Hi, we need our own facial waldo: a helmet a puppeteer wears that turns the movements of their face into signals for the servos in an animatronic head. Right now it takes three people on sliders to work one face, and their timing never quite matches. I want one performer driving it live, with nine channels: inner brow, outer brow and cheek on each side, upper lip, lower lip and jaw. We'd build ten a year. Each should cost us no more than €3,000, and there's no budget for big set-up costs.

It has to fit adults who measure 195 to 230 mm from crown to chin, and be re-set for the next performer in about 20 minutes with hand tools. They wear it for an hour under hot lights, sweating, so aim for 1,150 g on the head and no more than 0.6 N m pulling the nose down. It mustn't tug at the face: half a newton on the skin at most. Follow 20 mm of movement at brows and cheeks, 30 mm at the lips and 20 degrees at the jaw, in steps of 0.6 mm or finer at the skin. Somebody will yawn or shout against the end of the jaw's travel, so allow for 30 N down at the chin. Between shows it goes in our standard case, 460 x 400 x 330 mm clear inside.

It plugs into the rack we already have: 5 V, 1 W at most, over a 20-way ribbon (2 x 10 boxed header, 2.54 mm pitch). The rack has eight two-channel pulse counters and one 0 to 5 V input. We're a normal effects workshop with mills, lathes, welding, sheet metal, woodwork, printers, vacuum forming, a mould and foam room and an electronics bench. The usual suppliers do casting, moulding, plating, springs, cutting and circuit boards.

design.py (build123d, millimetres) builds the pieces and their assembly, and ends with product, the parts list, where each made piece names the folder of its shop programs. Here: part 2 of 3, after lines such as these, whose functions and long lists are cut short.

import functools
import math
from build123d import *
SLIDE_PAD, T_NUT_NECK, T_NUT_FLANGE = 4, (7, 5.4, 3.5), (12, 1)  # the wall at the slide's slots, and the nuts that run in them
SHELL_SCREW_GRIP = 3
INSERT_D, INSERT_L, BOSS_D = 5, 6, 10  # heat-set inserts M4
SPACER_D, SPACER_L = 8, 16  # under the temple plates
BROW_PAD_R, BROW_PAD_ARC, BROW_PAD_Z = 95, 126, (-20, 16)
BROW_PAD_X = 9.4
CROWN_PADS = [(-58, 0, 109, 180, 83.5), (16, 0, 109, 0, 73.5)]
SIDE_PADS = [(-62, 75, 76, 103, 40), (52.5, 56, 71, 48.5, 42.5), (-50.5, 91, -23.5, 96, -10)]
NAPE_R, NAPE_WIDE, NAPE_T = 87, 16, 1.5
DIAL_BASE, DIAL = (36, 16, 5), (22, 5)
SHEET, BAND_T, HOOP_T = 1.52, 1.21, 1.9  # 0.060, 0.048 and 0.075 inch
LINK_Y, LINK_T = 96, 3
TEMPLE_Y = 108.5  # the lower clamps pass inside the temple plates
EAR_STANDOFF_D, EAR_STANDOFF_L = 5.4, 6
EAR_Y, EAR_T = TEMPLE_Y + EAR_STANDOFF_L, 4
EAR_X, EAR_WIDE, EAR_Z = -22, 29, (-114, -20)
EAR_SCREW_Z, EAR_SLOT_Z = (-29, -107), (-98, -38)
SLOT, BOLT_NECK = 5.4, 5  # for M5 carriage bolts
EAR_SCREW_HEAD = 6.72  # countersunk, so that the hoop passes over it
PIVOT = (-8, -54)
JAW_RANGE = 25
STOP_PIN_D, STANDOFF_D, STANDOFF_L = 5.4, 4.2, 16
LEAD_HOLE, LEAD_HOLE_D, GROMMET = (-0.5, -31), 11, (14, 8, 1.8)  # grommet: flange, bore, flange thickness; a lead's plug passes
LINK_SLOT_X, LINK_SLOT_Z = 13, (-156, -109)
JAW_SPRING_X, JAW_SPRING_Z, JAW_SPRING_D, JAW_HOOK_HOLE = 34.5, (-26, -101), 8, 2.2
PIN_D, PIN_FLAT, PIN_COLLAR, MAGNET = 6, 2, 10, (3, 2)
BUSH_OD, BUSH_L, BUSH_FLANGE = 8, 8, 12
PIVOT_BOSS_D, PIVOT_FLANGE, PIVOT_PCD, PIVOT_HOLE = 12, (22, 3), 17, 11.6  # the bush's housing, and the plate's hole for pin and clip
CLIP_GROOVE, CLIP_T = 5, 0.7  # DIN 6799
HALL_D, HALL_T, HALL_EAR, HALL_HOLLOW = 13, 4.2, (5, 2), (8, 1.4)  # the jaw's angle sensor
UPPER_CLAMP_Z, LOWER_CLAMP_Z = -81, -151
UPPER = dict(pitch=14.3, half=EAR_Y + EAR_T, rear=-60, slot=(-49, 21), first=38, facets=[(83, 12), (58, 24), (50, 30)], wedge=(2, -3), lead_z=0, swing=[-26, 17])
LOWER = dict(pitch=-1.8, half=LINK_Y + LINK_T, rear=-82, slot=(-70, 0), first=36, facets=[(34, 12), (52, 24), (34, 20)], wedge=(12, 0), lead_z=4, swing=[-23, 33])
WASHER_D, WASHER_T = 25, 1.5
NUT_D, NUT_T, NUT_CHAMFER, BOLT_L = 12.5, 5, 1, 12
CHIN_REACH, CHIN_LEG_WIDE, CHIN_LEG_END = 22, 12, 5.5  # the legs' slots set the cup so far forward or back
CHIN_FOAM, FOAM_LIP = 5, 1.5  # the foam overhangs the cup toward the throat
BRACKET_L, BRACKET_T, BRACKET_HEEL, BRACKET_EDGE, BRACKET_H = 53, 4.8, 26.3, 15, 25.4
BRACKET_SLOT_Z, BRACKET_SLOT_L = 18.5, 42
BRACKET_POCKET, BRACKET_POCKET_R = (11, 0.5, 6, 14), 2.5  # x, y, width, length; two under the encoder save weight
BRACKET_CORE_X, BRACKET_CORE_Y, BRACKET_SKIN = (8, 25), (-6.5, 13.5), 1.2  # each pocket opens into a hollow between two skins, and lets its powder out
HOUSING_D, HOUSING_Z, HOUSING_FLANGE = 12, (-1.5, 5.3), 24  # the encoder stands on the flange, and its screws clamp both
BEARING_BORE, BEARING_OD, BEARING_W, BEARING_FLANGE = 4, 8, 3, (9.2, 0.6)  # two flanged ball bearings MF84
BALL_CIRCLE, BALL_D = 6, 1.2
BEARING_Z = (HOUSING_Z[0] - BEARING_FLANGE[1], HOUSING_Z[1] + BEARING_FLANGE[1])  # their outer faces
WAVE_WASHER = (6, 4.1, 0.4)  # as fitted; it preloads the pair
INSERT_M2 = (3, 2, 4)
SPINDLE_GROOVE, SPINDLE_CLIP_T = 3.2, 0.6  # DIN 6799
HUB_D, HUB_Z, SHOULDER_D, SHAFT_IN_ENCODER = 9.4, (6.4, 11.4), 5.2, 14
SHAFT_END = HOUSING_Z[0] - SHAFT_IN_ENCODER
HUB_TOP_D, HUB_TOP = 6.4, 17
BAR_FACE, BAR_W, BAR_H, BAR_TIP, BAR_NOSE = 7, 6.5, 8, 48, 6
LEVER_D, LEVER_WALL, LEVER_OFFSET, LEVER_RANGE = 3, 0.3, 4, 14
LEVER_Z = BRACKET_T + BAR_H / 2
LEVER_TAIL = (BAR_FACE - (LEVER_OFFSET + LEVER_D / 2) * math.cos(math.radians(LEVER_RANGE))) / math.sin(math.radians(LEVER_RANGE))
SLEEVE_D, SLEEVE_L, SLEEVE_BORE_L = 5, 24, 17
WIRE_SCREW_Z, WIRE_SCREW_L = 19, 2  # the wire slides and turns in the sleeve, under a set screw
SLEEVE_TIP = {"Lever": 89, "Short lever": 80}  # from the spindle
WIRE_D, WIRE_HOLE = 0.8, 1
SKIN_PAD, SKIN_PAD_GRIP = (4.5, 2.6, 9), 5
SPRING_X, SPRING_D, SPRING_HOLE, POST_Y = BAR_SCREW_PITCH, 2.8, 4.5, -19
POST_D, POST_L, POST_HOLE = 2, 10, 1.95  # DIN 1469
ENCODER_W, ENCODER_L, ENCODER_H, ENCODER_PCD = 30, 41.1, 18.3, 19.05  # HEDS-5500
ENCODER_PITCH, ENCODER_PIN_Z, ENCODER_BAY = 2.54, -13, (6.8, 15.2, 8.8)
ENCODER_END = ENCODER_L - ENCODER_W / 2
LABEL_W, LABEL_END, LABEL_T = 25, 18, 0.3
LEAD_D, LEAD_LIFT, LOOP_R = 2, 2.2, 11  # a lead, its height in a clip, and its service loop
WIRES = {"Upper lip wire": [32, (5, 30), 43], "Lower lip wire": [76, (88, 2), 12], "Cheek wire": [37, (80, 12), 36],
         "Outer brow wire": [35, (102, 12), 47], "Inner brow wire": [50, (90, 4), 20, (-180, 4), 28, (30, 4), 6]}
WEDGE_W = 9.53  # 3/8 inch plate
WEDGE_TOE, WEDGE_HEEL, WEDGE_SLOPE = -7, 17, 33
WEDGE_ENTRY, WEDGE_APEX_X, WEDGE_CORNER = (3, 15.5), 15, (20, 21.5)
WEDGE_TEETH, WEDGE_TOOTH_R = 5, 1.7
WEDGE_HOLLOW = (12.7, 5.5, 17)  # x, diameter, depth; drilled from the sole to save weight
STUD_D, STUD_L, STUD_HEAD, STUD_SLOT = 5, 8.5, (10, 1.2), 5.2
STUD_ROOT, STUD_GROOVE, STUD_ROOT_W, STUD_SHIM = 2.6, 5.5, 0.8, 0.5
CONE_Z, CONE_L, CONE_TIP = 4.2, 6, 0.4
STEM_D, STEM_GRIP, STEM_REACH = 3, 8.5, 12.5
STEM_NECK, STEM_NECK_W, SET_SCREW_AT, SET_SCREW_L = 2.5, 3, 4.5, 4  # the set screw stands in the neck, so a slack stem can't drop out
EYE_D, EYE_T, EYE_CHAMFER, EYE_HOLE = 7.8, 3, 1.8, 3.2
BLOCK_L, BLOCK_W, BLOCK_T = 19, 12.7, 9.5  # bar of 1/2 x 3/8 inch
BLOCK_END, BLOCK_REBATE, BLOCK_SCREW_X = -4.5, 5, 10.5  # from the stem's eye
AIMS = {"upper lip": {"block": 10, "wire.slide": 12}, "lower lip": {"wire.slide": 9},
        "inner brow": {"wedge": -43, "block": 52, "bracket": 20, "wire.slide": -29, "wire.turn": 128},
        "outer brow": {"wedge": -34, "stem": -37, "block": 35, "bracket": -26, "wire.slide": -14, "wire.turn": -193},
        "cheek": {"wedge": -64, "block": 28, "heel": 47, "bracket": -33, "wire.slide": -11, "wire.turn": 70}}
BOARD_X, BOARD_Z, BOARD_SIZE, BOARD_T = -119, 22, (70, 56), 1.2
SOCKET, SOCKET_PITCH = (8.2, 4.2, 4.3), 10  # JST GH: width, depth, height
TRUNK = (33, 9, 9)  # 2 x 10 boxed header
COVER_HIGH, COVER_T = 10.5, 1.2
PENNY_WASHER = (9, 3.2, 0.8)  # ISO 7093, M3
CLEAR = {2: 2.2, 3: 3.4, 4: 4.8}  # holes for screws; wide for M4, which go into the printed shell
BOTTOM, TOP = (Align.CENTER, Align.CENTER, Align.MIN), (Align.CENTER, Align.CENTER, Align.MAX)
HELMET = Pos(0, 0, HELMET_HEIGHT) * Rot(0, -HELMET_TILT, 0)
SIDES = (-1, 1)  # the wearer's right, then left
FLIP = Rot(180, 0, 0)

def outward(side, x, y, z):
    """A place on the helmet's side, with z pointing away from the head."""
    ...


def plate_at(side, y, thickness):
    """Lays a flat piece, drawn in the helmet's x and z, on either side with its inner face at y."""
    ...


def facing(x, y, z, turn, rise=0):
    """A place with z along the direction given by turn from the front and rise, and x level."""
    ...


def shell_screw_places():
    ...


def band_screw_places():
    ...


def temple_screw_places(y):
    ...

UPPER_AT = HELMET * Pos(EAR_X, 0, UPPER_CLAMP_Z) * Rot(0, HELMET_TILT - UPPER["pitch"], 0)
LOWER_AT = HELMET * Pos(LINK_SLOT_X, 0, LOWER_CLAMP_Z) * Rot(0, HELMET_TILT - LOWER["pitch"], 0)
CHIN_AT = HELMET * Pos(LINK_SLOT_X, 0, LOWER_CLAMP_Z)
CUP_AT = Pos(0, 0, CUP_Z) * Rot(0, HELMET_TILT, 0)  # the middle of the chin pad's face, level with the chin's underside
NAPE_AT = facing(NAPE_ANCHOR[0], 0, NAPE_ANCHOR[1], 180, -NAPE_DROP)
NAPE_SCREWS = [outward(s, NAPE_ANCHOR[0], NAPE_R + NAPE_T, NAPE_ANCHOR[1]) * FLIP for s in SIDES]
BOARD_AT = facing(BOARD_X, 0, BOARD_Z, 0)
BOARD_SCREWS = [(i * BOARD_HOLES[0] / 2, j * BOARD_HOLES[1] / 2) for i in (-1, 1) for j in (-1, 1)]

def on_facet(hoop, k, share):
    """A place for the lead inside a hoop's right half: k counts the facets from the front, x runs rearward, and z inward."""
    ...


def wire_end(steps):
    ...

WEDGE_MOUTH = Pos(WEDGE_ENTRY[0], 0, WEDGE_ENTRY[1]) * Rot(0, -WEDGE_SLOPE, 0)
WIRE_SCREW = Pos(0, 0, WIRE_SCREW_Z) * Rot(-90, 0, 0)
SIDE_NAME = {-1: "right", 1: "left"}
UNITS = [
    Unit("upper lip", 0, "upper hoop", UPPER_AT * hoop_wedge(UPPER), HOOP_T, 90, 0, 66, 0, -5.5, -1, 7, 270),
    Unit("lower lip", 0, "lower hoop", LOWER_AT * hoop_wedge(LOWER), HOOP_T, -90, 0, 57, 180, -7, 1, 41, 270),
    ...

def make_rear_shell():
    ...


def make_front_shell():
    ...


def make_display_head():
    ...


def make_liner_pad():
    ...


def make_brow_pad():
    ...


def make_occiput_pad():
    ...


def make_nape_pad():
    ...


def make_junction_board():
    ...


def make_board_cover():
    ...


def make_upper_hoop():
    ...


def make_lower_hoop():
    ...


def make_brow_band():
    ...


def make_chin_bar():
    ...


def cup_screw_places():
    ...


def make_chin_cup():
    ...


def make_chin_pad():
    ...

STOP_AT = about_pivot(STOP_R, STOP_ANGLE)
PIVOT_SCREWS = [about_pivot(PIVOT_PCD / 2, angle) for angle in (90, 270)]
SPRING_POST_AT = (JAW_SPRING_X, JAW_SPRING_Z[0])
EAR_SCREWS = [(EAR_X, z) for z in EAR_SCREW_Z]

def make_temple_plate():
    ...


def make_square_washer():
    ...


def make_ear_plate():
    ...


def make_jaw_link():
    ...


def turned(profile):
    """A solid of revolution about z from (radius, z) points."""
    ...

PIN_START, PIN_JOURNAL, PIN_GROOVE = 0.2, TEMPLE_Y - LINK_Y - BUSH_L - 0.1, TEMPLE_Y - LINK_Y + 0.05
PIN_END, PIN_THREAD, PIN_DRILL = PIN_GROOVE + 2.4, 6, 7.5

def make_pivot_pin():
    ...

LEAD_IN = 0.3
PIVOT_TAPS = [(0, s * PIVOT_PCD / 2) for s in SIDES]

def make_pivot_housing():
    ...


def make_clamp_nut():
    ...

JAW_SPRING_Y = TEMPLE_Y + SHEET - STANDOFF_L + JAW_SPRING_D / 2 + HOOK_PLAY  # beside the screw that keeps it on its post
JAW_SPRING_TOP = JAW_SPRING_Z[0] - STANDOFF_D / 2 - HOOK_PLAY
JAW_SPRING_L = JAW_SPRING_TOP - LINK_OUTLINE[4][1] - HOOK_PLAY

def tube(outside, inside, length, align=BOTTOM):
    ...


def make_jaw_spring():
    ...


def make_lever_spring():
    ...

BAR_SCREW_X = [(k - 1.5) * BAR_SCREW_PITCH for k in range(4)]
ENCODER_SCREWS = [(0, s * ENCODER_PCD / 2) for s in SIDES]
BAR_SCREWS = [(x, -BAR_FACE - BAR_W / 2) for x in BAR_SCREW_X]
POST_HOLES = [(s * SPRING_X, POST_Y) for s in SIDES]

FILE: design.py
def make_sensor_bracket():
    """Symmetric end for end, so that it serves both hands."""
    with BuildPart() as bracket:
        with BuildSketch(Plane.YZ):
            heel, inside = -BRACKET_HEEL, BRACKET_T - BRACKET_HEEL
            Polygon((heel, 0), (BRACKET_EDGE, 0), (BRACKET_EDGE, BRACKET_T), (inside, BRACKET_T), (inside, BRACKET_H), (heel, BRACKET_H), align=None)
        extrude(amount=BRACKET_L / 2, both=True)
        for d, spots in ((HOUSING_D + 0.3, [(0, 0)]), (INSERT_M2[0], BAR_SCREWS + ENCODER_SCREWS), (POST_HOLE, POST_HOLES)):
            with Locations(*spots):
                Hole(d / 2, BRACKET_T)
        with BuildSketch(Plane.XZ.offset(BRACKET_HEEL)):
            with Locations((0, BRACKET_SLOT_Z)):
                SlotCenterToCenter(BRACKET_SLOT_L, CLEAR[3])
        extrude(amount=-BRACKET_T, mode=Mode.SUBTRACT)
        with BuildSketch():
            with Locations(*((s * BRACKET_POCKET[0], BRACKET_POCKET[1]) for s in SIDES)):
                RectangleRounded(*BRACKET_POCKET[2:], BRACKET_POCKET_R)
        extrude(amount=BRACKET_SKIN, mode=Mode.SUBTRACT)
        with BuildSketch(Plane.XY.offset(BRACKET_SKIN)):
            (near, far), (low, high) = BRACKET_CORE_X, BRACKET_CORE_Y
            with Locations(*((s * (near + far) / 2, (low + high) / 2) for s in SIDES)):
                RectangleRounded(far - near, high - low, BRACKET_POCKET_R)
        extrude(amount=BRACKET_T - 2 * BRACKET_SKIN, mode=Mode.SUBTRACT)
    return bracket.part


BEARING_SEAT = BEARING_OD - 0.01  # N7
HOUSING_PROFILE = [(HOUSING_FLANGE / 2, HOUSING_Z[0]), (HOUSING_FLANGE / 2, 0), (HOUSING_D / 2, 0), (HOUSING_D / 2, HOUSING_Z[1] - LEAD_IN), (HOUSING_D / 2 - LEAD_IN, HOUSING_Z[1])]


def make_bearing_housing():
    with BuildPart() as housing:
        add(turned([(0, HOUSING_Z[0]), *HOUSING_PROFILE, (0, HOUSING_Z[1])]))
        Hole(BEARING_SEAT / 2, 2 * HOUSING_Z[1])
        chamfer(housing.edges().filter_by(GeomType.CIRCLE).group_by(SortBy.RADIUS)[0], LEAD_IN)
        with Locations(*ENCODER_SCREWS):
            Hole(CLEAR[2] / 2, HOUSING_Z[1])
    return housing.part


NOSE_FACE = BAR_W / 2 + BAR_FACE - LEVER_OFFSET - LEVER_D / 2
BAR_OUTLINE = [(-BRACKET_L / 2, -BAR_W / 2), (BAR_TIP, -BAR_W / 2), (BAR_TIP, NOSE_FACE), (BAR_TIP - BAR_NOSE, NOSE_FACE), (BAR_TIP - 3 * BAR_NOSE, BAR_W / 2), (-BRACKET_L / 2, BAR_W / 2)]


def make_stop_bar():
    """The lever rests on its nose; at full travel the lever's tail meets its flank."""
    with BuildPart() as bar:
        with BuildSketch():
            Polygon(*BAR_OUTLINE, align=None)
        extrude(amount=BAR_H / 2, both=True)
        with Locations(*((x, 0) for x in BAR_SCREW_X)):
            Hole(CLEAR[2] / 2, BAR_H)
        with Locations(Pos(SPRING_X, 0, 0) * Rot(90, 0, 0)):
            Hole(SPRING_HOLE / 2, BAR_W)
    return bar.part


SHAFT_D, SEAT_D = BEARING_BORE - 0.012, BEARING_BORE + 0.006  # the preloaded bearing and the encoder's hub slip on; the other bearing's seat is k5
SEAT_Z, CLIP_Z = BEARING_Z[1] - BEARING_W, BEARING_Z[0] - WAVE_WASHER[2] - SPINDLE_CLIP_T
SPINDLE_PROFILE = [(SHAFT_D / 2 - 0.4, SHAFT_END), (SHAFT_D / 2, SHAFT_END + 0.4), (SHAFT_D / 2, SEAT_Z - 0.5), (SEAT_D / 2, SEAT_Z), (SEAT_D / 2, BEARING_Z[1]),
                   (SHOULDER_D / 2, BEARING_Z[1]), (SHOULDER_D / 2, HUB_Z[0]), (HUB_D / 2, HUB_Z[0]), (HUB_D / 2, HUB_Z[1]),
                   (HUB_TOP_D / 2, HUB_Z[1]), (HUB_TOP_D / 2, HUB_TOP - 0.8), (HUB_TOP_D / 2 - 0.8, HUB_TOP)]
LEVER_SLOT, SPINDLE_CLIP_SLOT = LEVER_D + 0.1, SPINDLE_CLIP_T + 0.1


def make_spindle():
    with BuildPart() as spindle:
        add(turned([(0, SHAFT_END), *SPINDLE_PROFILE, (0, HUB_TOP)]))
        with Locations((0, 0, CLIP_Z)):
            add(tube(SHOULDER_D, SPINDLE_GROOVE, SPINDLE_CLIP_SLOT), mode=Mode.SUBTRACT)
        with Locations((0, -LEVER_OFFSET + LEVER_D / 2 - HUB_D / 2, LEVER_Z)):  # the lever is soldered in here
            Box(2 * HUB_D, HUB_D, LEVER_SLOT, mode=Mode.SUBTRACT)
    return spindle.part


LEVER_END = {name: tip - SLEEVE_L + SLEEVE_BORE_L - 1 for name, tip in SLEEVE_TIP.items()}
HOOK_HOLE = 1


def lever_tube(end):
    with BuildPart() as lever:
        with BuildSketch(Plane.XY.offset(-LEVER_TAIL)):
            Circle(LEVER_D / 2)
            Circle(LEVER_D / 2 - LEVER_WALL, mode=Mode.SUBTRACT)
        extrude(amount=LEVER_TAIL + end)
        with Locations(Pos(0, 0, SPRING_X) * Rot(0, 90, 0)):  # takes the spring's hook
            Hole(HOOK_HOLE / 2, LEVER_D)
    return lever.part


def make_lever():
    return lever_tube(LEVER_END["Lever"])


def make_short_lever():
    return lever_tube(LEVER_END["Short lever"])


SLEEVE_PROFILE = [(SLEEVE_D / 2, 0), (SLEEVE_D / 2, SLEEVE_L - 4), (1.2, SLEEVE_L)]
SLEEVE_BORE = LEVER_D + 0.1


def make_sleeve():
    with BuildPart() as sleeve:
        add(turned([(0, 0), *SLEEVE_PROFILE, (0, SLEEVE_L)]))
        Cylinder(SLEEVE_BORE / 2, SLEEVE_BORE_L, align=BOTTOM, mode=Mode.SUBTRACT)
        Hole(WIRE_HOLE / 2, 2 * SLEEVE_L)
        with Locations(WIRE_SCREW):
            Hole(1, SLEEVE_D)
    return sleeve.part


def bent_wire(steps, d):
    """Starts at the origin along z, and bends toward x."""
    with BuildPart() as wire:
        with BuildLine() as path:
            for k, step in enumerate(steps):
                a, b = wire_end(steps[:k]), wire_end(steps[:k + 1])
                if isinstance(step, tuple):
                    ThreePointArc(a.position, wire_end([*steps[:k], (step[0] / 2, step[1])]).position, b.position)
                else:
                    Line(a.position, b.position)
        with BuildSketch():
            Circle(d / 2)
        sweep(path=path.wire())
    return wire.part


def make_upper_lip_wire():
    return bent_wire(WIRES["Upper lip wire"], WIRE_D)


def make_lower_lip_wire():
    return bent_wire(WIRES["Lower lip wire"], WIRE_D)


def make_cheek_wire():
    return bent_wire(WIRES["Cheek wire"], WIRE_D)


def make_outer_brow_wire():
    return bent_wire(WIRES["Outer brow wire"], WIRE_D)


def make_inner_brow_wire():
    return bent_wire(WIRES["Inner brow wire"], WIRE_D)


def make_skin_pad():
    with BuildPart() as pad:
        with BuildSketch(Plane.XZ):
            with Locations((0, SKIN_PAD[2] / 2)):
                RectangleRounded(SKIN_PAD[0], SKIN_PAD[2], 1.5)
        extrude(amount=SKIN_PAD[1] / 2, both=True)
        Cylinder(WIRE_HOLE / 2, SKIN_PAD_GRIP, align=BOTTOM, mode=Mode.SUBTRACT)
    return pad.part


def make_encoder_label():
    """Blank; it covers the two screw wells."""
    with BuildPart() as label:
        with BuildSketch():
            with BuildLine():
                Polyline((0, LABEL_W / 2), (-LABEL_END, LABEL_W / 2), (-LABEL_END, -LABEL_W / 2), (0, -LABEL_W / 2))
                ThreePointArc((0, -LABEL_W / 2), (LABEL_W / 2, 0), (0, LABEL_W / 2))
            make_face()
        extrude(amount=LABEL_T)
    return label.part


# ================================================================ unit mounts

def on_slope(x):
    return x, WEDGE_ENTRY[1] + (x - WEDGE_ENTRY[0]) * math.tan(math.radians(WEDGE_SLOPE))


STEM_HOLE_L, STUD_HOLE_L = STEM_GRIP + 0.5, STUD_L - 1
WEDGE_OUTLINE = [(WEDGE_TOE, 0), (WEDGE_HEEL, 0), WEDGE_CORNER, on_slope(WEDGE_APEX_X), on_slope(WEDGE_TOE)]


def make_wedge():
    heel, corner = Vector(WEDGE_OUTLINE[1]), Vector(WEDGE_CORNER)
    with BuildPart() as wedge:
        with BuildSketch(Plane.XZ):
            Polygon(*WEDGE_OUTLINE, align=None)
            with Locations(*(heel + (corner - heel) * ((k + 0.75) / (WEDGE_TEETH + 0.5)) + Vector(0.7, 0) for k in range(WEDGE_TEETH))):  # thumb grip
                Circle(WEDGE_TOOTH_R, mode=Mode.SUBTRACT)
        extrude(amount=WEDGE_W / 2, both=True)
        Cylinder(STUD_D / 2, STUD_HOLE_L, align=BOTTOM, mode=Mode.SUBTRACT)
        with Locations((WEDGE_HOLLOW[0], 0)):
            Cylinder(WEDGE_HOLLOW[1] / 2, WEDGE_HOLLOW[2], align=BOTTOM, mode=Mode.SUBTRACT)
        with Locations(Pos(WEDGE_TOE, 0, CONE_Z) * Rot(0, -90, 0)):
            Cylinder(2, -WEDGE_TOE, align=TOP, mode=Mode.SUBTRACT)
        with Locations(WEDGE_MOUTH):
            Cylinder(STEM_D / 2, STEM_HOLE_L, align=TOP, mode=Mode.SUBTRACT)
        with Locations(WEDGE_MOUTH * Pos(0, 0, -SET_SCREW_AT) * Rot(90, 0, 0)):
            Hole(1.5, WEDGE_W)
    return wedge.part


STUD_R = STUD_D / 2 - 0.03
STUD_FLANK = STUD_R - STUD_ROOT / 2
STUD_PROFILE = [(STUD_HEAD[0] / 2, -STUD_HEAD[1]), (STUD_HEAD[0] / 2, 0), (STUD_R, 0), (STUD_R, STUD_GROOVE - STUD_ROOT_W - STUD_FLANK), (STUD_ROOT / 2, STUD_GROOVE - STUD_ROOT_W),
                (STUD_ROOT / 2, STUD_GROOVE), (STUD_R, STUD_GROOVE + STUD_FLANK), (STUD_R, STUD_L - LEAD_IN), (STUD_R - LEAD_IN, STUD_L)]


def make_wedge_stud():
    return turned([(0, -STUD_HEAD[1]), *STUD_PROFILE, (0, STUD_L)])


# the stem, from its end in the wedge to its eye, which is the origin
STEM_R, STEM_END, STEM_NECK_Z = STEM_D / 2 - 0.02, -STEM_REACH - STEM_GRIP, -STEM_REACH - SET_SCREW_AT
STEM_PROFILE = [(STEM_R - LEAD_IN, STEM_END), (STEM_R, STEM_END + LEAD_IN), (STEM_R, STEM_R - EYE_D + EYE_CHAMFER), (EYE_D / 2, EYE_CHAMFER - EYE_D / 2),
                (EYE_D / 2, EYE_D / 2 - EYE_CHAMFER), (EYE_D / 2 - EYE_CHAMFER, EYE_D / 2)]


def make_stem():
    with BuildPart() as stem:
        add(turned([(0, STEM_END), *STEM_PROFILE, (0, EYE_D / 2)]))
        with Locations((0, 0, STEM_NECK_Z - STEM_NECK_W / 2)):
            add(tube(2 * STEM_D, STEM_NECK, STEM_NECK_W), mode=Mode.SUBTRACT)
        Box(2 * EYE_D, EYE_T, -4 * STEM_END, mode=Mode.INTERSECT)
        with Locations(Rot(90, 0, 0)):
            Hole(EYE_HOLE / 2, EYE_T)
    return stem.part


def make_mount_block():
    """The stem's eye is clamped in the rebate, on the block's middle plane; turned over, the block serves the other hand."""
    with BuildPart() as block:
        with Locations((BLOCK_END + BLOCK_L / 2, 0, 0)):
            Box(BLOCK_L, BLOCK_W, BLOCK_T)
        with Locations((BLOCK_REBATE, -EYE_T / 2, 0)):
            Box(BLOCK_L, BLOCK_W, BLOCK_T, align=(Align.MAX, Align.MIN, Align.CENTER), mode=Mode.SUBTRACT)
        with Locations((BLOCK_SCREW_X, 0), Rot(90, 0, 0)):
            Hole(1.5, BLOCK_W)
    return block.part


# ================================================================ bought parts

def socket_screw(d, length, head, key):
    """head: its outline from the rim up; key: the socket across flats."""
    high = head[-1][1]
    with BuildPart() as screw:
        add(turned([(0, -length), (0.38 * d, -length), (d / 2, 0.12 * d - length), (d / 2, 0), *head, (0, high)]))
        with BuildSketch(Plane.XY.offset(high)):
            RegularPolygon(key / 2, 6, major_radius=False)
        extrude(amount=-0.5 * d, mode=Mode.SUBTRACT)
    return screw.part


def make_cap_screw(d, length):
    head, key = {2: (1.9, 1.5), 3: (2.75, 2.5)}[d]
    return socket_screw(d, length, [(head, 0), (head, 0.9 * d), (head - 0.08 * d, d)], key)


def make_button_screw(d, length):
    return socket_screw(d, length, [(0.95 * d, 0), (0.95 * d, 0.08 * d), (0.86 * d, 0.22 * d), (0.64 * d, 0.42 * d), (0.39 * d, 0.55 * d)], {3: 2, 4: 2.5}[d])


def make_ear_screw():
    length, rim = 8, EAR_SCREW_HEAD / 2
    with BuildPart() as screw:
        add(turned([(0, -length), (1.2, -length), (1.5, 0.3 - length), (1.5, 1.5 - rim), (rim, 0), (0, 0)]))
        with BuildSketch():
            RegularPolygon(1, 6, major_radius=False)
        extrude(amount=-1.1, mode=Mode.SUBTRACT)
    return screw.part


def make_outer_ring():
    (flange, thick), bore = BEARING_FLANGE, BALL_CIRCLE / 2 + BALL_D / 4
    with BuildPart() as ring:
        add(turned([(bore, 0), (flange / 2, 0), (flange / 2, thick), (BEARING_OD / 2, thick), (BEARING_OD / 2, BEARING_W), (bore, BEARING_W)]))
        with Locations((0, 0, BEARING_W / 2)):
            Torus(BALL_CIRCLE / 2, BALL_D / 2)
    return ring.part


def make_inner_ring():
    with BuildPart() as ring:
        add(tube(BALL_CIRCLE - BALL_D / 2, BEARING_BORE, BEARING_W))
        with Locations((0, 0, BEARING_W / 2)):
            Torus(BALL_CIRCLE / 2, BALL_D / 2 + 0.02, mode=Mode.SUBTRACT)
    return ring.part


def make_set_screw(d, length, key, tip=None):
    with BuildPart() as screw:
        Cylinder(d / 2, length, align=TOP)
        chamfer(screw.edges().sort_by(Axis.Z)[0], (d - tip) / 2 if tip else 0.12 * d)
        with BuildSketch():
            RegularPolygon(key / 2, 6, major_radius=False)
        extrude(amount=-0.4 * length, mode=Mode.SUBTRACT)
    return screw.part


def make_t_nut():
    """The origin is the face of the flange that bears."""
    with BuildPart() as nut:
        Cylinder(T_NUT_FLANGE[0] / 2, T_NUT_FLANGE[1], align=TOP)
        with BuildSketch():
            RectangleRounded(*T_NUT_NECK[:2], 1.5)
        extrude(amount=T_NUT_NECK[2])
        Hole(2, 2 * SLIDE_PAD)
    return nut.part


def make_nape_band():
    """It curves about y, with its middle on z."""
    with BuildPart() as band:
        with BuildSketch(Plane.XZ):
            Circle(NAPE_R + NAPE_T)
            Circle(NAPE_R, mode=Mode.SUBTRACT)
            split(bisect_by=Plane.XZ, keep=Keep.BOTTOM)
            with Locations(*((s * (NAPE_R + NAPE_T / 2), 0) for s in SIDES)):
                Rectangle(NAPE_T, NAPE_WIDE / 2, align=(Align.CENTER, Align.MAX))
        extrude(amount=NAPE_WIDE / 2, both=True)
        fillet(band.edges().filter_by(Axis.X).group_by(Axis.Z)[0], NAPE_WIDE / 2 - 1)
        with Locations(Rot(0, 90, 0)):
            Hole(CLEAR[3] / 2, 2 * NAPE_R)
    return band.part


def make_nape_dial():
    with BuildPart() as dial:
        with Locations((0, 0, NAPE_R + NAPE_T + DIAL_BASE[2])):
            Box(*DIAL_BASE[:2], 2 * DIAL_BASE[2], align=TOP)
            Cylinder(DIAL[0] / 2, DIAL[1], align=BOTTOM)
            with PolarLocations(DIAL[0] / 2 + 1, 12):
                Cylinder(2, DIAL[1], align=BOTTOM, mode=Mode.SUBTRACT)
        Cylinder(NAPE_R + NAPE_T, 2 * DIAL[0], rotation=(90, 0, 0), mode=Mode.SUBTRACT)
    return dial.part


HELMET_SCREW_HEAD, HELMET_SCREW_L = 13.5, 8


def make_helmet_screw():
    with BuildPart() as screw:
        with BuildSketch(Plane.XZ):
            with BuildLine():
                Polyline((0, 3), (0, -HELMET_SCREW_L), (2, -HELMET_SCREW_L), (2, 0), (HELMET_SCREW_HEAD / 2, 0), (HELMET_SCREW_HEAD / 2, 1))
                TangentArc((0, 3), (HELMET_SCREW_HEAD / 2, 1), tangent=(1, 0))
            make_face()
        revolve(axis=Axis.Z)
        with Locations((0, 0, 1.6)):
            Box(HELMET_SCREW_HEAD, 1.2, 2, align=BOTTOM, mode=Mode.SUBTRACT)
    return screw.part


def make_carriage_bolt():
    head, high, length, plain = 13, 3, BOLT_L, 4.3
    dome = (head**2 / 4 + high**2) / (2 * high)
    with BuildPart() as bolt:
        with Locations((0, 0, high - dome)):
            Sphere(dome)
        split(bisect_by=Plane.XY, keep=Keep.TOP)
        Box(BOLT_NECK, BOLT_NECK, 3.5, align=TOP)
        Cylinder(2.24, plain, align=TOP)
        with Locations((0, 0, -plain)):
            Cylinder(2.5, length - plain, align=TOP)
        chamfer(bolt.edges().sort_by(Axis.Z)[0], 0.48)
    return bolt.part


def make_clamp_washer():
    with BuildPart() as washer:
        Cylinder(WASHER_D / 2, WASHER_T, align=BOTTOM)
        fillet(washer.edges().filter_by(GeomType.CIRCLE).sort_by(Axis.Z)[-1], 0.2 * WASHER_T)
        Hole(2.65)
    return washer.part


def make_pivot_bush():
    inner, outer, low = PIN_D / 2, BUSH_OD / 2, 1 - BUSH_L
    return turned([(inner, low), (outer - 0.3, low), (outer, low + 0.5), (outer, 0), (BUSH_FLANGE / 2, 0), (BUSH_FLANGE / 2, 1), (inner + 0.3, 1), (inner, 0.7)])


def make_spring_post():
    """The origin is the middle of the neck."""
    with BuildPart() as post:
        with Locations((0, 0, 1.3)):
            Cylinder(POST_D / 2, POST_L, align=TOP)
        chamfer(post.edges().filter_by(GeomType.CIRCLE), 0.2)
        Torus(POST_D / 2, 0.45, mode=Mode.SUBTRACT)
    return post.part


def make_grommet():
    flange, bore, thick = GROMMET
    with BuildPart() as grommet:
        with Locations((0, 0, -thick / 2), (0, 0, SHEET + thick / 2)):
            Cylinder(flange / 2, thick)
        fillet(grommet.edges().filter_by(GeomType.CIRCLE), 0.4 * thick)
        Cylinder(LEAD_HOLE_D / 2, SHEET, align=BOTTOM)
        Hole(bore / 2, 4 * thick)
    return grommet.part


def make_lead_clip():
    """The lead runs along x."""
    with BuildPart() as clip:
        Box(6, 8, 0.8, align=BOTTOM)
        with BuildSketch(Plane.YZ):
            with Locations((0, LEAD_LIFT)):
                Circle(LEAD_D / 2 + 0.8)
                Circle(LEAD_D / 2 + 0.1, mode=Mode.SUBTRACT)
                Rectangle(0.7 * LEAD_D, LEAD_D, align=(Align.CENTER, Align.MIN), mode=Mode.SUBTRACT)
        extrude(amount=3, both=True)
    return clip.part


def make_e_clip(groove, outside, thick):
    with BuildPart() as clip:
        with BuildSketch():
            Circle(outside / 2)
            Circle(groove / 2, mode=Mode.SUBTRACT)
            Rectangle(outside, 0.84 * groove, align=(Align.MIN, Align.CENTER), mode=Mode.SUBTRACT)
        extrude(amount=thick)
    return clip.part


def make_encoder_pins(side=0.8):
    x = ENCODER_BAY[0] - ENCODER_END
    with BuildPart() as pins:
        with Locations((x + 1.5, 0, ENCODER_PIN_Z)):
            Box(1, 5 * ENCODER_PITCH, 0.8)
        with Locations(*((-ENCODER_END, k * ENCODER_PITCH, ENCODER_PIN_Z) for k in range(-2, 3))):
            Box(ENCODER_BAY[0] + 1, side, side, align=(Align.MIN, Align.CENTER, Align.CENTER))
    return pins.part


ENCODER_FLOOR, HUB_SCREW_Z, HUB_SCREW_TURN, HUB_SCREW_L = 4, -9, 50, 3
HUB_SCREW = Rot(0, 0, HUB_SCREW_TURN) * Pos(SHAFT_D / 2 + HUB_SCREW_L, 0, HUB_SCREW_Z) * Rot(0, 90, 0)


def make_encoder_case():
    with BuildPart() as case:
        with BuildSketch():
            Circle(ENCODER_W / 2)
            Rectangle(ENCODER_END, ENCODER_W, align=(Align.MAX, Align.CENTER))
        extrude(amount=-ENCODER_H)
        fillet(case.faces().sort_by(Axis.Z)[0].edges(), 0.8)
        with Locations((-ENCODER_END, 0, -ENCODER_H)):
            Box(*ENCODER_BAY, align=(Align.MIN, Align.CENTER, Align.MIN), mode=Mode.SUBTRACT)
        add(make_encoder_pins(), mode=Mode.SUBTRACT)
        Cylinder(5.2, SHAFT_IN_ENCODER + 0.5, align=TOP, mode=Mode.SUBTRACT)
        with Locations(HUB_SCREW):  # for the key
            Cylinder(1.2, ENCODER_W, align=BOTTOM, mode=Mode.SUBTRACT)
        with Locations(*(Pos(x, y, -ENCODER_H) * FLIP for x, y in ENCODER_SCREWS)):
            CounterBoreHole(1.1, 2.1, ENCODER_H - ENCODER_FLOOR, ENCODER_H)
    return case.part


def make_encoder_hub():
    with BuildPart() as hub:
        with Locations((0, 0, -SHAFT_IN_ENCODER)):
            Cylinder(5, 11.5, align=BOTTOM)
        Hole(BEARING_BORE / 2, 2 * SHAFT_IN_ENCODER)
        with Locations(HUB_SCREW):
            Hole(1, HUB_SCREW_L + 1)
    return hub.part


PLUG_NOSE, PLUG_BACK, PLUG_Z = 2, 3.6, (-15.5, -4)


def make_encoder_plug():
    """Right-angle housing; its nose fits the encoder's bay."""
    wide = ENCODER_BAY[1] - 0.2
    with BuildPart() as plug:
        with Locations((-ENCODER_END, 0, PLUG_Z[0])):
            Box(PLUG_BACK, wide, PLUG_Z[1] - PLUG_Z[0], align=(Align.MAX, Align.CENTER, Align.MIN))
            Box(PLUG_NOSE, wide, ENCODER_BAY[2] - ENCODER_H - PLUG_Z[0] - 0.1, align=(Align.MIN, Align.CENTER, Align.MIN))
        add(make_encoder_pins(0.74), mode=Mode.SUBTRACT)  # its contacts grip the pins
    return plug.part


def make_jaw_sensor():
    with BuildPart() as sensor:
        Cylinder(HALL_D / 2, HALL_T, align=BOTTOM)
        with BuildSketch():
            SlotCenterToCenter(PIVOT_PCD, HALL_EAR[0], rotation=90)
        extrude(amount=HALL_EAR[1])
        Cylinder(HALL_HOLLOW[0] / 2, HALL_HOLLOW[1], align=BOTTOM, mode=Mode.SUBTRACT)
        with Locations(*PIVOT_TAPS):
            Hole(CLEAR[2] / 2, HALL_T)
    return sensor.part


def make_magnet():
    with BuildPart() as magnet:
        Cylinder(MAGNET[0] / 2, MAGNET[1], align=BOTTOM)
        chamfer(magnet.edges().filter_by(GeomType.CIRCLE), 0.15)
    return magnet.part


SOCKET_MOUTH = (5.6, 3, 3)


def make_lead_socket():
    """Its mouth looks along y."""
    with BuildPart() as socket:
        Box(*SOCKET, align=(Align.CENTER, Align.MAX, Align.MIN))
        with Locations((0, 0, SOCKET[2] / 2)):
            Box(*SOCKET_MOUTH, align=(Align.CENTER, Align.MAX, Align.CENTER), mode=Mode.SUBTRACT)
    return socket.part


def make_lead_plug():
    with BuildPart() as plug:
        with Locations((0, 0, SOCKET[2] / 2)):
            Box(SOCKET_MOUTH[0] + 0.06, *SOCKET_MOUTH[1:], align=(Align.CENTER, Align.MAX, Align.CENTER))
            Box(SOCKET_MOUTH[0] + 0.6, 2.5, 3.6, align=(Align.CENTER, Align.MIN, Align.CENTER))
    return plug.part


def make_trunk_socket():
    with BuildPart() as socket:
        Box(*TRUNK, align=(Align.CENTER, Align.MAX, Align.MIN))
        with Locations((0, 0, TRUNK[2] / 2)):
            Box(TRUNK[0] - 2.2, 6.5, TRUNK[2] - 2.4, align=(Align.CENTER, Align.MAX, Align.CENTER), mode=Mode.SUBTRACT)
            Box(4.5, 6.5, TRUNK[2], align=(Align.CENTER, Align.MAX, Align.MIN), mode=Mode.SUBTRACT)
            with GridLocations(2.54, 0, 10, 1), Locations((0, -0.5, -1.27), (0, -0.5, 1.27)):
                Box(0.64, 6, 0.64, align=(Align.CENTER, Align.MAX, Align.CENTER))
    return socket.part


# sockets on the board: channel, side, row from the middle
CHANNELS = [("lower lip", -1, -2), ("upper lip", -1, -1), ("right cheek", -1, 0), ("right outer brow", -1, 1), ("right inner brow", -1, 2),
            ("jaw", 1, -1), ("left cheek", 1, 0), ("left outer brow", 1, 1), ("left inner brow", 1, 2)]
SOCKET_PLACES = [Pos(s * (BOARD_SIZE[0] / 2 - 0.8), row * SOCKET_PITCH, BOARD_T) * Rot(0, 0, -90 * s) for _, s, row in CHANNELS]
TRUNK_PLACE = Pos(0, -BOARD_SIZE[1] / 2, BOARD_T) * Rot(0, 0, 180)


# ================================================================ assembly

if __name__ == "__main__":
    def both(x, y, z):
        return [HELMET * outward(s, x, y, z) for s in SIDES]

    def each(spots, y):
        return [HELMET * outward(s, x, y, z) for s in SIDES for x, z in spots]

    shell_screws = [HELMET * p for p in shell_screw_places()]
    temple_screws = [HELMET * p for p in temple_screw_places(TEMPLE_Y)]
    spacers = [p * Pos(0, 0, -SPACER_L) for p in temple_screws]
    band_screws = [HELMET * p for p in band_screw_places()]
    cup_screws = [CHIN_AT * p for p in cup_screw_places()]
    board = HELMET * BOARD_AT
    board_screws = [board * Pos(x, y) for x, y in BOARD_SCREWS]
    front_pads = [2, 4, 7]
    rear_pads = [1, 3, 5, 6, 8]
    pads = [HELMET * facing(*p) * Rot(0, 0, 90) for p in CROWN_PADS] + [HELMET * facing(x, s * y, z, s * turn, rise) for s in SIDES for x, y, z, turn, rise in SIDE_PADS]
    nape, nape_screws = HELMET * NAPE_AT, [HELMET * p for p in NAPE_SCREWS]
    t_nuts = [p * Pos(0, 0, -SLIDE_PAD) for p in shell_screws]
    brow_pad = HELMET * facing(BROW_PAD_X + BROW_PAD_R, 0, sum(BROW_PAD_Z) / 2, 0)
    pivots = both(PIVOT[0], LINK_Y, PIVOT[1])
    pivot_housings = [p * FLIP for p in each([PIVOT], TEMPLE_Y)]
    jaw_sensor = pivots[1] * Pos(0, 0, TEMPLE_Y + SHEET - LINK_Y)
    pivot_screws, sensor_screws = ([HELMET * outward(s, x, TEMPLE_Y + SHEET + ear, z) for x, z in PIVOT_SCREWS] for s, ear in ((-1, 0), (1, HALL_EAR[1])))
    post_ends = [p * FLIP for p in each([SPRING_POST_AT], TEMPLE_Y + SHEET - STANDOFF_L)]
    jaw_springs = [HELMET * Pos(JAW_SPRING_X, s * JAW_SPRING_Y, JAW_SPRING_TOP - JAW_SPRING_L) for s in SIDES]
    bolts = both(EAR_X, EAR_Y, UPPER_CLAMP_Z) + both(LINK_SLOT_X, LINK_Y - SHEET, LOWER_CLAMP_Z)
    washers = both(EAR_X, UPPER["half"] + HOOP_T, UPPER_CLAMP_Z) + both(LINK_SLOT_X, LOWER["half"] + HOOP_T, LOWER_CLAMP_Z)
    lead_clips = [place * on_facet(size, k, 0.5) for place, size in ((UPPER_AT, UPPER), (LOWER_AT, LOWER)) for k in (0, 1)]
    on_band = [u for u in UNITS if "brow" in u.kind]

    cap_12, cap_10, cap_8, cap_6 = (make_cap_screw(2, length) for length in (12, 10, 8, 6))
    button_3x6, button_3x8, button_3x10, button_4x8 = (make_button_screw(*size) for size in ((3, 6), (3, 8), (3, 10), (4, 8)))
    insert_4, insert_3, insert_2 = tube(INSERT_D, 4, INSERT_L, TOP), tube(4, 3, 4, TOP), tube(*INSERT_M2, TOP)
    penny_washer = tube(*PENNY_WASHER)
    wires = {name: bent_wire(steps, WIRE_D) for name, steps in WIRES.items()}

    def copies(piece, places):
        return [place * piece for place in places]

    def wire_copies(name):
        return copies(wires[name], (u.wire_at for u in UNITS if u.wire == name))

    assembly = Compound(children=[
        Pos() * make_display_head(),  # Display head-1
        HELMET * make_rear_shell(),  # Rear shell-1
        HELMET * make_front_shell(),  # Front shell-1
        *copies(make_helmet_screw(), (p * Pos(0, 0, SHELL_SCREW_GRIP) for p in shell_screws)),  # Helmet screw
        *copies(make_t_nut(), t_nuts),  # Helmet nut
        *copies(insert_4, spacers + band_screws),  # Insert M4
        *copies(insert_3, board_screws + cup_screws + nape_screws),  # Insert M3
        *copies(make_liner_pad(), pads),  # Liner pad
        nape * make_nape_band(),  # Nape band-1
        nape * make_nape_dial(),  # Nape dial-1
        nape * Pos(0, 0, NAPE_R) * make_nape_pad(),  # Nape pad-1
        *copies(button_3x6, (p * Pos(0, 0, NAPE_T) for p in nape_screws)),  # Nape screw
        brow_pad * make_brow_pad(),  # Brow pad-1
        board * make_junction_board(),  # Junction board-1
        *copies(make_lead_socket(), (board * p for p in SOCKET_PLACES)),  # Lead socket
        *copies(make_lead_plug(), (board * p for p in SOCKET_PLACES)),  # Lead plug
        board * TRUNK_PLACE * make_trunk_socket(),  # Trunk socket-1

        board * Pos(0, 0, BOARD_T) * make_board_cover(),  # Board cover-1
        *copies(button_3x8, (p * Pos(0, 0, BOARD_T + 2) for p in board_screws)),  # Board screw
        board * Pos(0, 0, BOARD_T + COVER_HIGH + COVER_T) * make_occiput_pad(),  # Occiput pad-1
        HELMET * make_brow_band(),  # Brow band-1
        *copies(button_4x8, (p * Pos(0, 0, BAND_T) for p in band_screws)),  # Band screw
        *copies(make_temple_plate(), (plate_at(s, TEMPLE_Y, SHEET) for s in SIDES)),  # Temple plate
        *copies(tube(SPACER_D, 4.3, SPACER_L), spacers),  # Shell spacer
        *copies(make_square_washer(), (p * Pos(0, 0, SHEET) for p in temple_screws)),  # Square washer
        *copies(make_button_screw(4, 25), (p * Pos(0, 0, 2 * SHEET) for p in temple_screws)),  # Temple screw
        *copies(tube(EAR_STANDOFF_D, 3, EAR_STANDOFF_L), each(EAR_SCREWS, TEMPLE_Y)),  # Ear standoff
        *copies(tube(STOP_PIN_D, 3, STANDOFF_L), (p * FLIP for p in each([STOP_AT], TEMPLE_Y + SHEET))),  # Jaw stop pin
        *copies(tube(STANDOFF_D, 3, STANDOFF_L), (p * FLIP for p in each([SPRING_POST_AT], TEMPLE_Y + SHEET))),  # Jaw spring post
        *copies(make_ear_plate(), (HELMET * facing(EAR_X, s * EAR_Y, 0, 90 * s) for s in SIDES)),  # Ear plate
        *copies(make_ear_screw(), each(EAR_SCREWS, EAR_Y + EAR_T)),  # Ear screw, thread lock
        *copies(make_grommet(), each([LEAD_HOLE], TEMPLE_Y)),  # Grommet
        *copies(make_pivot_housing(), pivot_housings),  # Pivot housing
        *copies(cap_6, pivot_screws),  # Housing screw, thread lock
        *copies(make_pivot_bush(), (p * Pos(0, 0, BUSH_L - 1) for p in pivot_housings)),  # Pivot bush
        *copies(make_pivot_pin(), pivots),  # Pivot pin
        *copies(make_e_clip(CLIP_GROOVE, 11, CLIP_T), (p * Pos(0, 0, PIN_GROOVE + 0.05) for p in pivots)),  # Pivot clip
        *copies(make_jaw_link(), (plate_at(s, LINK_Y, LINK_T) for s in SIDES)),  # Jaw link
        *copies(penny_washer, (p * FLIP for p in pivots)),  # Link washer
        *copies(button_3x6, (p * FLIP * Pos(0, 0, PENNY_WASHER[2]) for p in pivots)),  # Link screw, thread lock
        *copies(make_jaw_spring(), jaw_springs),  # Jaw spring
        *copies(button_3x6, post_ends),  # Post screw, thread lock
        pivots[1] * Pos(0, 0, PIN_END - MAGNET[1]) * make_magnet(),  # Jaw magnet-1
        jaw_sensor * make_jaw_sensor(),  # Jaw sensor-1
        *copies(cap_8, sensor_screws),  # Sensor screw, thread lock
        CHIN_AT * make_chin_bar(),  # Chin bar-1
        CHIN_AT * make_chin_cup(),  # Chin cup-1
        CHIN_AT * CUP_AT * Pos(0, 0, -CHIN_FOAM) * Rot(180, 0, 90) * make_chin_pad(),  # Chin pad-1
        *copies(button_3x6, (p * Pos(0, 0, SHEET) for p in cup_screws)),  # Cup screw
        UPPER_AT * make_upper_hoop(),  # Upper hoop-1
        LOWER_AT * make_lower_hoop(),  # Lower hoop-1
        *copies(make_lead_clip(), lead_clips + [u.clip for u in UNITS]),  # Lead clip
        *copies(make_carriage_bolt(), (p * FLIP for p in bolts)),  # Clamp bolt
        *copies(make_clamp_washer(), washers),  # Clamp washer
        *copies(make_clamp_nut(), (p * Pos(0, 0, WASHER_T) for p in washers)),  # Clamp nut
        *copies(make_wedge(), (u.wedge for u in UNITS)),  # Wedge
        *copies(make_wedge_stud(), (u.stud for u in UNITS)),  # Wedge stud
        *copies(tube(STUD_HEAD[0], STUD_D, STUD_SHIM), (u.stud for u in on_band)),  # Stud shim
        *copies(make_set_screw(4, CONE_L, 2, CONE_TIP), (u.cone for u in UNITS)),  # Wedge screw
        *copies(make_stem(), (u.eye for u in UNITS)),  # Stem
        *copies(make_set_screw(3, SET_SCREW_L, 1.5), (u.set_screw for u in UNITS)),  # Stem screw
        *copies(make_mount_block(), (u.block for u in UNITS)),  # Mount block
        *copies(make_cap_screw(3, 8), (u.eye_screw for u in UNITS)),  # Eye screw
        *copies(penny_washer, (u.heel * Pos(0, 0, BRACKET_T) for u in UNITS)),  # Block washer
        *copies(button_3x10, (u.heel * Pos(0, 0, BRACKET_T + PENNY_WASHER[2]) for u in UNITS)),  # Block screw
        *copies(make_sensor_bracket(), (u.at for u in UNITS)),  # Sensor bracket
        *copies(insert_2, (u.at * Pos(x, y, BRACKET_T) for u in UNITS for x, y in BAR_SCREWS)),  # Bar insert
        *copies(insert_2, (u.at * Pos(x, y) * FLIP for u in UNITS for x, y in ENCODER_SCREWS)),  # Encoder insert
        *copies(make_bearing_housing(), (u.at for u in UNITS)),  # Bearing housing
        *copies(make_outer_ring(), (p for u in UNITS for p in u.bearings)),  # Bearing outer ring
        *copies(make_inner_ring(), (p for u in UNITS for p in u.bearings)),  # Bearing inner ring
        *copies(make_spindle(), (u.at for u in UNITS)),  # Spindle
        *copies(tube(*WAVE_WASHER, TOP), (u.bearings[0] for u in UNITS)),  # Wave washer
        *copies(make_e_clip(SPINDLE_GROOVE, 7, SPINDLE_CLIP_T), (u.at * Pos(0, 0, CLIP_Z) for u in UNITS)),  # Spindle clip
        *copies(make_lever(), (u.lever for u in UNITS if u.arm == "Lever")),  # Lever
        *copies(make_short_lever(), (u.lever for u in UNITS if u.arm == "Short lever")),  # Short lever
        *copies(make_sleeve(), (u.sleeve for u in UNITS)),  # Sleeve
        *copies(make_set_screw(2, WIRE_SCREW_L, 0.9), (u.wire_screw for u in UNITS)),  # Wire screw
        *wire_copies("Upper lip wire"),  # Upper lip wire
        *wire_copies("Lower lip wire"),  # Lower lip wire
        *wire_copies("Inner brow wire"),  # Inner brow wire
        *wire_copies("Outer brow wire"),  # Outer brow wire
        *wire_copies("Cheek wire"),  # Cheek wire
        *copies(make_skin_pad(), (u.pad for u in UNITS)),  # Skin pad
        *copies(make_stop_bar(), (u.bar for u in UNITS)),  # Stop bar
        *copies(cap_12, (u.at * Pos(x, y, BRACKET_T + BAR_H) for u in UNITS for x, y in BAR_SCREWS)),  # Bar screw
        *copies(make_spring_post(), (u.at * Pos(u.hand * SPRING_X, POST_Y, LEVER_Z) for u in UNITS)),  # Spring post
        *copies(make_lever_spring(), (u.spring for u in UNITS)),  # Lever spring
        *copies(make_encoder_case(), (u.encoder for u in UNITS)),  # Encoder
        *copies(make_encoder_hub(), (u.encoder for u in UNITS)),  # Encoder hub
        *copies(make_set_screw(2, HUB_SCREW_L, 0.9), (u.encoder * HUB_SCREW for u in UNITS)),  # Hub screw
        *copies(make_encoder_pins(), (u.encoder for u in UNITS)),  # Encoder pins
        *copies(cap_10, (u.at * Pos(x, y, HOUSING_Z[0] - ENCODER_FLOOR) * FLIP for u in UNITS for x, y in ENCODER_SCREWS)),  # Encoder screw
        *copies(make_encoder_label(), (u.encoder * Pos(0, 0, -ENCODER_H - LABEL_T) for u in UNITS)),  # Encoder label
        *copies(make_encoder_plug(), (u.encoder for u in UNITS)),  # Encoder plug
    ])

    def point(place, x=0, y=0, z=0):
        return [round(v, 3) for v in (place * Pos(x, y, z)).position]

    def made(name, material, finish, **more):
        return {name: {"folder": name.lower().replace(" ", "_"), "material": material, "finish": finish, **more}}

    def bought(name, what, finish=None, **more):
        return {name: {"bought": what, **({"finish": finish} if finish else {}), **more}}

    ALUMINIUM, HARD_ALUMINIUM = "aluminium 5052-H32", "aluminium 6061-T6"
    BLACK, BLACKENED, WHITE, GLOSS = "black anodised", "blackened steel", "#f3f0e6 plastic", "#f3f0e6 paint"
    ENCODER = "optical kit encoder HEDS-5500, 500 lines, 4 mm shaft, 5 V 17 mA"
    # Both rings of the hub's bearing are pressed, so the bearings are ordered with wide play; the wave washer takes up what is left
    BEARING, PENNY = "flanged ball bearing MF84ZZ, 4 x 8 x 3, flange 9.2 x 0.6, radial play MC5 (13 to 20 um), light oil", "large or penny washer ISO7093 M3, 9 x 0.8, zinc steel"
    NAPE_BAND = "helmet nape band with ratchet dial, 16 x 1.5, 50 mm of take-up"
    pieces = (
        bought("Display head", "foam display head, flocked, with a weighted foot", "#5b4b4e plastic", material="polystyrene", grams=600, prop=True)
        | made("Rear shell", "PA12", GLOSS) | made("Front shell", "PA12", GLOSS)
        | made("Liner pad", "foam", "#9a7452 foam") | made("Brow pad", "foam", "#c9ab84 foam") | made("Occiput pad", "foam", "#9a7452 foam") | made("Nape pad", "foam", "#9a7452 foam")
        | made("Junction board", "FR4", "green") | made("Board cover", "PA12", WHITE)
        | made("Brow band", HARD_ALUMINIUM, BLACK) | made("Temple plate", ALUMINIUM, BLACK) | made("Square washer", ALUMINIUM, "aluminium")
        | made("Upper hoop", HARD_ALUMINIUM, BLACK) | made("Lower hoop", HARD_ALUMINIUM, BLACK) | made("Chin bar", ALUMINIUM, BLACK)
        | made("Ear plate", "acetal (POM)", WHITE) | made("Jaw link", "acetal (POM)", WHITE)
        | made("Chin cup", "PA12", "black plastic") | made("Chin pad", "foam", "#25222c foam")
        | made("Pivot pin", "stainless steel 303", "stainless steel") | made("Pivot housing", HARD_ALUMINIUM, "aluminium") | made("Clamp nut", "brass C360", "brass")
        | made("Jaw spring", "spring steel", "zinc steel") | made("Lever spring", "spring steel", "spring steel")
        | made("Wedge", HARD_ALUMINIUM, BLACK) | made("Wedge stud", "free-cutting steel 11SMnPb30", BLACKENED)
        | made("Stem", "alloy steel 42CrMo4", BLACKENED) | made("Mount block", HARD_ALUMINIUM, BLACK)
        | made("Sensor bracket", "PA12", "black plastic") | made("Bearing housing", HARD_ALUMINIUM, "aluminium")
        | made("Stop bar", "ABS", "black plastic") | made("Sleeve", HARD_ALUMINIUM, BLACK)
        | made("Spindle", "brass C360", "brass") | made("Lever", "brass C260", "brass") | made("Short lever", "brass C260", "brass")
        | made("Skin pad", "resin", "#d9c795 plastic") | made("Encoder label", "PET", "#e6e0dc plastic")
        | {k: v for name in WIRES for k, v in made(name, "phosphor bronze", "phosphor bronze", flexible=True).items()}
        | bought("Helmet screw", "helmet screw M4 x 8, slotted truss head 13.5", BLACKENED, material="steel", grams=2.6,
                 threads=[{"male": True, "d": 4, "pitch": 0.7, "from": [0, 0, 0], "to": [0, 0, -HELMET_SCREW_L]}])
        | bought("Helmet nut", "helmet T-nut M4, flange 12, oblong neck 7 x 5.4", "zinc steel", material="mild steel", grams=1.4,
                 threads=[{"male": False, "d": 4, "pitch": 0.7, "from": [0, 0, T_NUT_NECK[2]], "to": [0, 0, -T_NUT_FLANGE[1]]}])
        | bought("Nape band", NAPE_BAND, "black plastic", material="PA6", grams=8, flexible=True) | bought("Nape dial", NAPE_BAND, "black plastic", material="acetal (POM)", grams=7)
        | bought("Insert M4", "INSERT M4x6") | bought("Insert M3", "INSERT M3x4") | bought("Bar insert", "INSERT M2x4") | bought("Encoder insert", "INSERT M2x4")
        | bought("Lead socket", "JST GH socket SM04B-GHS-TB, 4 ways, side entry, 1 A", "#e9e2cf plastic", material="PA6", grams=0.2)
        | bought("Lead plug", "JST GH plug GHR-04V-S, 4 ways, keyed, 1 A", "#e9e2cf plastic", material="PA6", grams=0.1)
        | bought("Trunk socket", "boxed pin header 2 x 10, 2.54 mm, angled, keyed, 1 A", "black plastic", material="PBT-GF30", grams=3)
        | bought("Board screw", "ISO7380 M3x8") | bought("Nape screw", "ISO7380 M3x6")
        | bought("Wedge screw", "cone-point set screw ISO 4027 M4 x 6", BLACKENED, material="steel", grams=0.4,
                 threads=[{"male": True, "d": 4, "pitch": 0.7, "from": [0, 0, 0], "to": [0, 0, 2 - CONE_TIP / 2 - CONE_L]}])
        | bought("Stud shim", "shim ring 5 x 10 x 0.5, steel, DIN 988", "steel", material="steel", grams=0.23)
        | bought("Band screw", "ISO7380 M4x8", BLACKENED) | bought("Temple screw", "ISO7380 M4x25", BLACKENED)
        | bought("Shell spacer", "round spacer M4 x 16, bore 4.3, outside 8, nylon", WHITE, material="PA6", grams=0.65)
        | {k: v for name, long, grams in (("Ear standoff", EAR_STANDOFF_L, 0.3), ("Jaw stop pin", STANDOFF_L, 0.75)) for k, v in bought(
            name, f"self-clinching standoff SOA-3.5M3-{long}, M3 x {long}, through thread, barrel 5.4, aluminium", "aluminium", material="aluminium 7075-T6", grams=grams,
            threads=[{"male": False, "d": 3, "pitch": 0.5, "from": [0, 0, long], "to": [0, 0, 0]}]).items()}
        | bought("Jaw spring post", "STANDOFF M3x16")
        | bought("Ear screw, thread lock", "ISO10642 M3x8", BLACKENED) | bought("Block screw", "ISO7380 M3x10")
        | bought("Link screw, thread lock", "ISO7380 M3x6") | bought("Post screw, thread lock", "ISO7380 M3x6") | bought("Cup screw", "ISO7380 M3x6")
        | bought("Pivot bush", "flanged plain bush 6 x 8 x 8, flange 12, plastic", "dark grey plastic", material="filled pa6 with solid lubricant", grams=0.35)
        | bought("Grommet", "rubber grommet for an 11 mm hole, 11 x 8, 1.5 mm panel", "black rubber", material="rubber", grams=0.5, flexible=True)
        | bought("Lead clip", "self-adhesive cable clip, 2 mm, nylon", "black plastic", material="PA6", grams=0.1)
        | bought("Pivot clip", "DIN6799 5", BLACKENED) | bought("Spindle clip", "DIN6799 3.2", BLACKENED)
        | bought("Link washer", PENNY, "zinc steel", material="mild steel", grams=0.35) | bought("Block washer", PENNY, "zinc steel", material="mild steel", grams=0.35)
        | bought("Jaw sensor", "touchless Hall angle sensor (AS5600), potted, 5 V 7 mA, analogue output set to 30 degrees full scale", "black plastic", material="PBT-GF30", grams=1.2)
        | bought("Jaw magnet", "disc magnet 3 x 2, NdFeB, magnetised across its diameter", "nickel", material="steel", grams=0.11)
        | bought("Housing screw, thread lock", "ISO4762 M2x6", BLACKENED) | bought("Sensor screw, thread lock", "ISO4762 M2x8", BLACKENED)
        | bought("Clamp bolt", "carriage bolt M5 x 12, DIN 603, class 4.6, zinc plated", BLACKENED, material="zinc steel", grams=3.4,
                 threads=[{"male": True, "d": 5, "pitch": 0.8, "from": [0, 0, -BOLT_L], "to": [0, 0, -4.3]}])
        | bought("Clamp washer", "fender washer M5, 25 x 1.5, aluminium", "aluminium", material="aluminium 5052-H32", grams=1.9)
        | bought("Stem screw", "ISO4026 M3x4", BLACKENED) | bought("Eye screw", "ISO4762 M3x8", BLACKENED) | bought("Wire screw", "ISO4026 M2x2", BLACKENED)
        | bought("Bearing outer ring", BEARING, "steel", material="bearing steel 100Cr6", grams=0.45) | bought("Bearing inner ring", BEARING, "steel", material="bearing steel 100Cr6", grams=0.2)
        | bought("Wave washer", "wave spring washer 4.1 x 6 x 0.1, free height 0.7, 4 N at 0.4", "steel", material="spring steel", grams=0.02)
        | bought("Bar screw", "ISO4762 M2x12", "stainless steel") | bought("Spring post", "grooved pin with neck DIN 1469, 2 x 10", BLACKENED, material="steel", grams=0.24) | bought("Encoder screw", "ISO4762 M2x10")
        | bought("Encoder", ENCODER, "black plastic", material="PBT-GF30", grams=9) | bought("Hub screw", "ISO4026 M2x3")
        | bought("Encoder hub", ENCODER, "aluminium", material="aluminium", grams=2,
                 threads=[{"male": False, "d": 2, "pitch": 0.4, "from": point(HUB_SCREW), "to": point(HUB_SCREW, z=-HUB_SCREW_L)}])
        | bought("Encoder pins", ENCODER, "gold", material="phosphor bronze", grams=0.3)
        | bought("Encoder plug", "encoder plug, 5 ways, 2.54 mm, right angle, keyed, 1 A", "#e9e2cf plastic", material="PA6", grams=0.7)
    )

    def way(place, x=0, y=0, z=1):
        return [round(v, 6) for v in (place * Pos(x, y, z)).position - place.position]

    def named(piece, *numbers):
        return [f"{piece}-{n}" for n in numbers]

    def put(what, place, travel, direction=(0, 0, 1)):
        return {"put": [what] if isinstance(what, str) else what, "from": way(place, *direction), "travel": travel}

    def nth(unit, test):
        return sum(test(u) for u in UNITS[:UNITS.index(unit) + 1])

    DOWN, CLAMP = (0, 0, -1), ("Clamp bolt", "Clamp washer", "Clamp nut")
    bodies = {"helmet": ["Rear shell-1"], "upper hoop": ["Upper hoop-1", *named("Lead clip", 1, 2)], "lower hoop": ["Lower hoop-1", *named("Lead clip", 3, 4)],
              "jaw": ["Jaw magnet-1", *(n for piece in ("Jaw link", "Pivot pin", "Pivot clip", "Link washer", "Link screw, thread lock") for n in named(piece, 1, 2))],
              "upper clamp": [n for piece in CLAMP for n in named(piece, 1, 2)], "lower clamp": [n for piece in CLAMP for n in named(piece, 3, 4)],
              "chin": ["Chin bar-1", "Chin cup-1", "Chin pad-1", *named("Insert M3", 5, 6), *named("Cup screw", 1, 2)]}
    up, ahead = way(HELMET), way(HELMET, 1, 0, 0)
    neck = BOLT_NECK / 2 - math.sqrt(SLOT**2 - BOLT_NECK**2) / 2  # the square neck stops so far short of a slot's end
    upper_travel, lower_travel = ([round(low + neck - z, 2), round(high - neck - z, 2)] for (low, high), z in ((EAR_SLOT_Z, UPPER_CLAMP_Z), (LINK_SLOT_Z, LOWER_CLAMP_Z)))
    chin_travel = [round(way * (CHIN_REACH - neck), 2) for way in (-1, 1)]
    cup_forward = {"chin": chin_travel[1], "lower hoop.slide": 25}
    jaw_open = {**cup_forward, "jaw": JAW_RANGE}
    brows_up = {f"{SIDE_NAME[s]} outer brow {part}": AIMS["outer brow"][part] for s in SIDES for part in ("bracket", "wire.slide")}
    hoop_up = {**brows_up, "upper hoop.turn": UPPER["swing"][1]}
    joints = [
        {"name": "jaw", "type": "hinge", "on": "helmet", "moves": "jaw", "at": point(HELMET, PIVOT[0], 0, PIVOT[1]), "axis": [0, 1, 0], "range": [0, JAW_RANGE],
         "after": cup_forward, "lifted": True},
        {"name": "upper clamp", "type": "slide", "on": "helmet", "moves": "upper clamp", "at": point(UPPER_AT), "axis": up, "range": upper_travel,
         "holds_by": ["Clamp bolt-1", "Ear plate-1"], "after": {**jaw_open, **brows_up, "upper hoop.turn": -22, "upper lip": LEVER_RANGE}, "lifted": True},
        {"name": "upper hoop", "type": "turn-slide", "on": "upper clamp", "moves": "upper hoop", "at": point(UPPER_AT), "axis": way(UPPER_AT, 1, 0, 0), "about": [0, -1, 0],
         "range": {"slide": [-UPPER["slot"][1], -UPPER["slot"][0]], "turn": UPPER["swing"]}, "holds_by": ["Clamp washer-1", "Upper hoop-1"], "after": jaw_open | brows_up, "lifted": True},
        {"name": "lower clamp", "type": "slide", "on": "jaw", "moves": "lower clamp", "at": point(LOWER_AT), "axis": up, "range": lower_travel,
         "holds_by": ["Chin bar-1", "Jaw link-1"], "after": cup_forward | hoop_up, "lifted": True},
        {"name": "chin", "type": "slide", "on": "lower clamp", "moves": "chin", "at": point(CHIN_AT), "axis": ahead, "range": chin_travel, "holds_by": ["Chin bar-1", "Jaw link-1"],
         "after": {"lower hoop.slide": cup_forward["lower hoop.slide"]}},
        {"name": "lower hoop", "type": "turn-slide", "on": "lower clamp", "moves": "lower hoop", "at": point(LOWER_AT), "axis": way(LOWER_AT, 1, 0, 0), "about": [0, 1, 0],
         "range": {"slide": [-LOWER["slot"][1], -LOWER["slot"][0]], "turn": LOWER["swing"]}, "holds_by": ["Clamp washer-3", "Lower hoop-1"],
         "after": {**hoop_up, "chin": chin_travel[0]}, "lifted": True},
    ]
    stops = [*({"joint": "jaw", "at": at, "between": ["Jaw link-1", "Jaw stop pin-1"]} for at in (0, JAW_RANGE)),
             *({"joint": "upper clamp", "at": at, "between": ["Clamp bolt-1", "Ear plate-1"]} for at in upper_travel),
             *({"joint": "lower clamp", "at": at, "between": ["Clamp bolt-3", "Jaw link-1"]} for at in lower_travel),
             *({"joint": "chin", "at": at, "between": ["Chin bar-1", "Clamp bolt-3"]} for at in chin_travel)]
    springs = [{"copy": f"Jaw spring-{k}", "from": ["jaw", point(p)], "to": ["helmet", point(p, z=JAW_SPRING_L)]} for k, p in enumerate(jaw_springs, 1)]
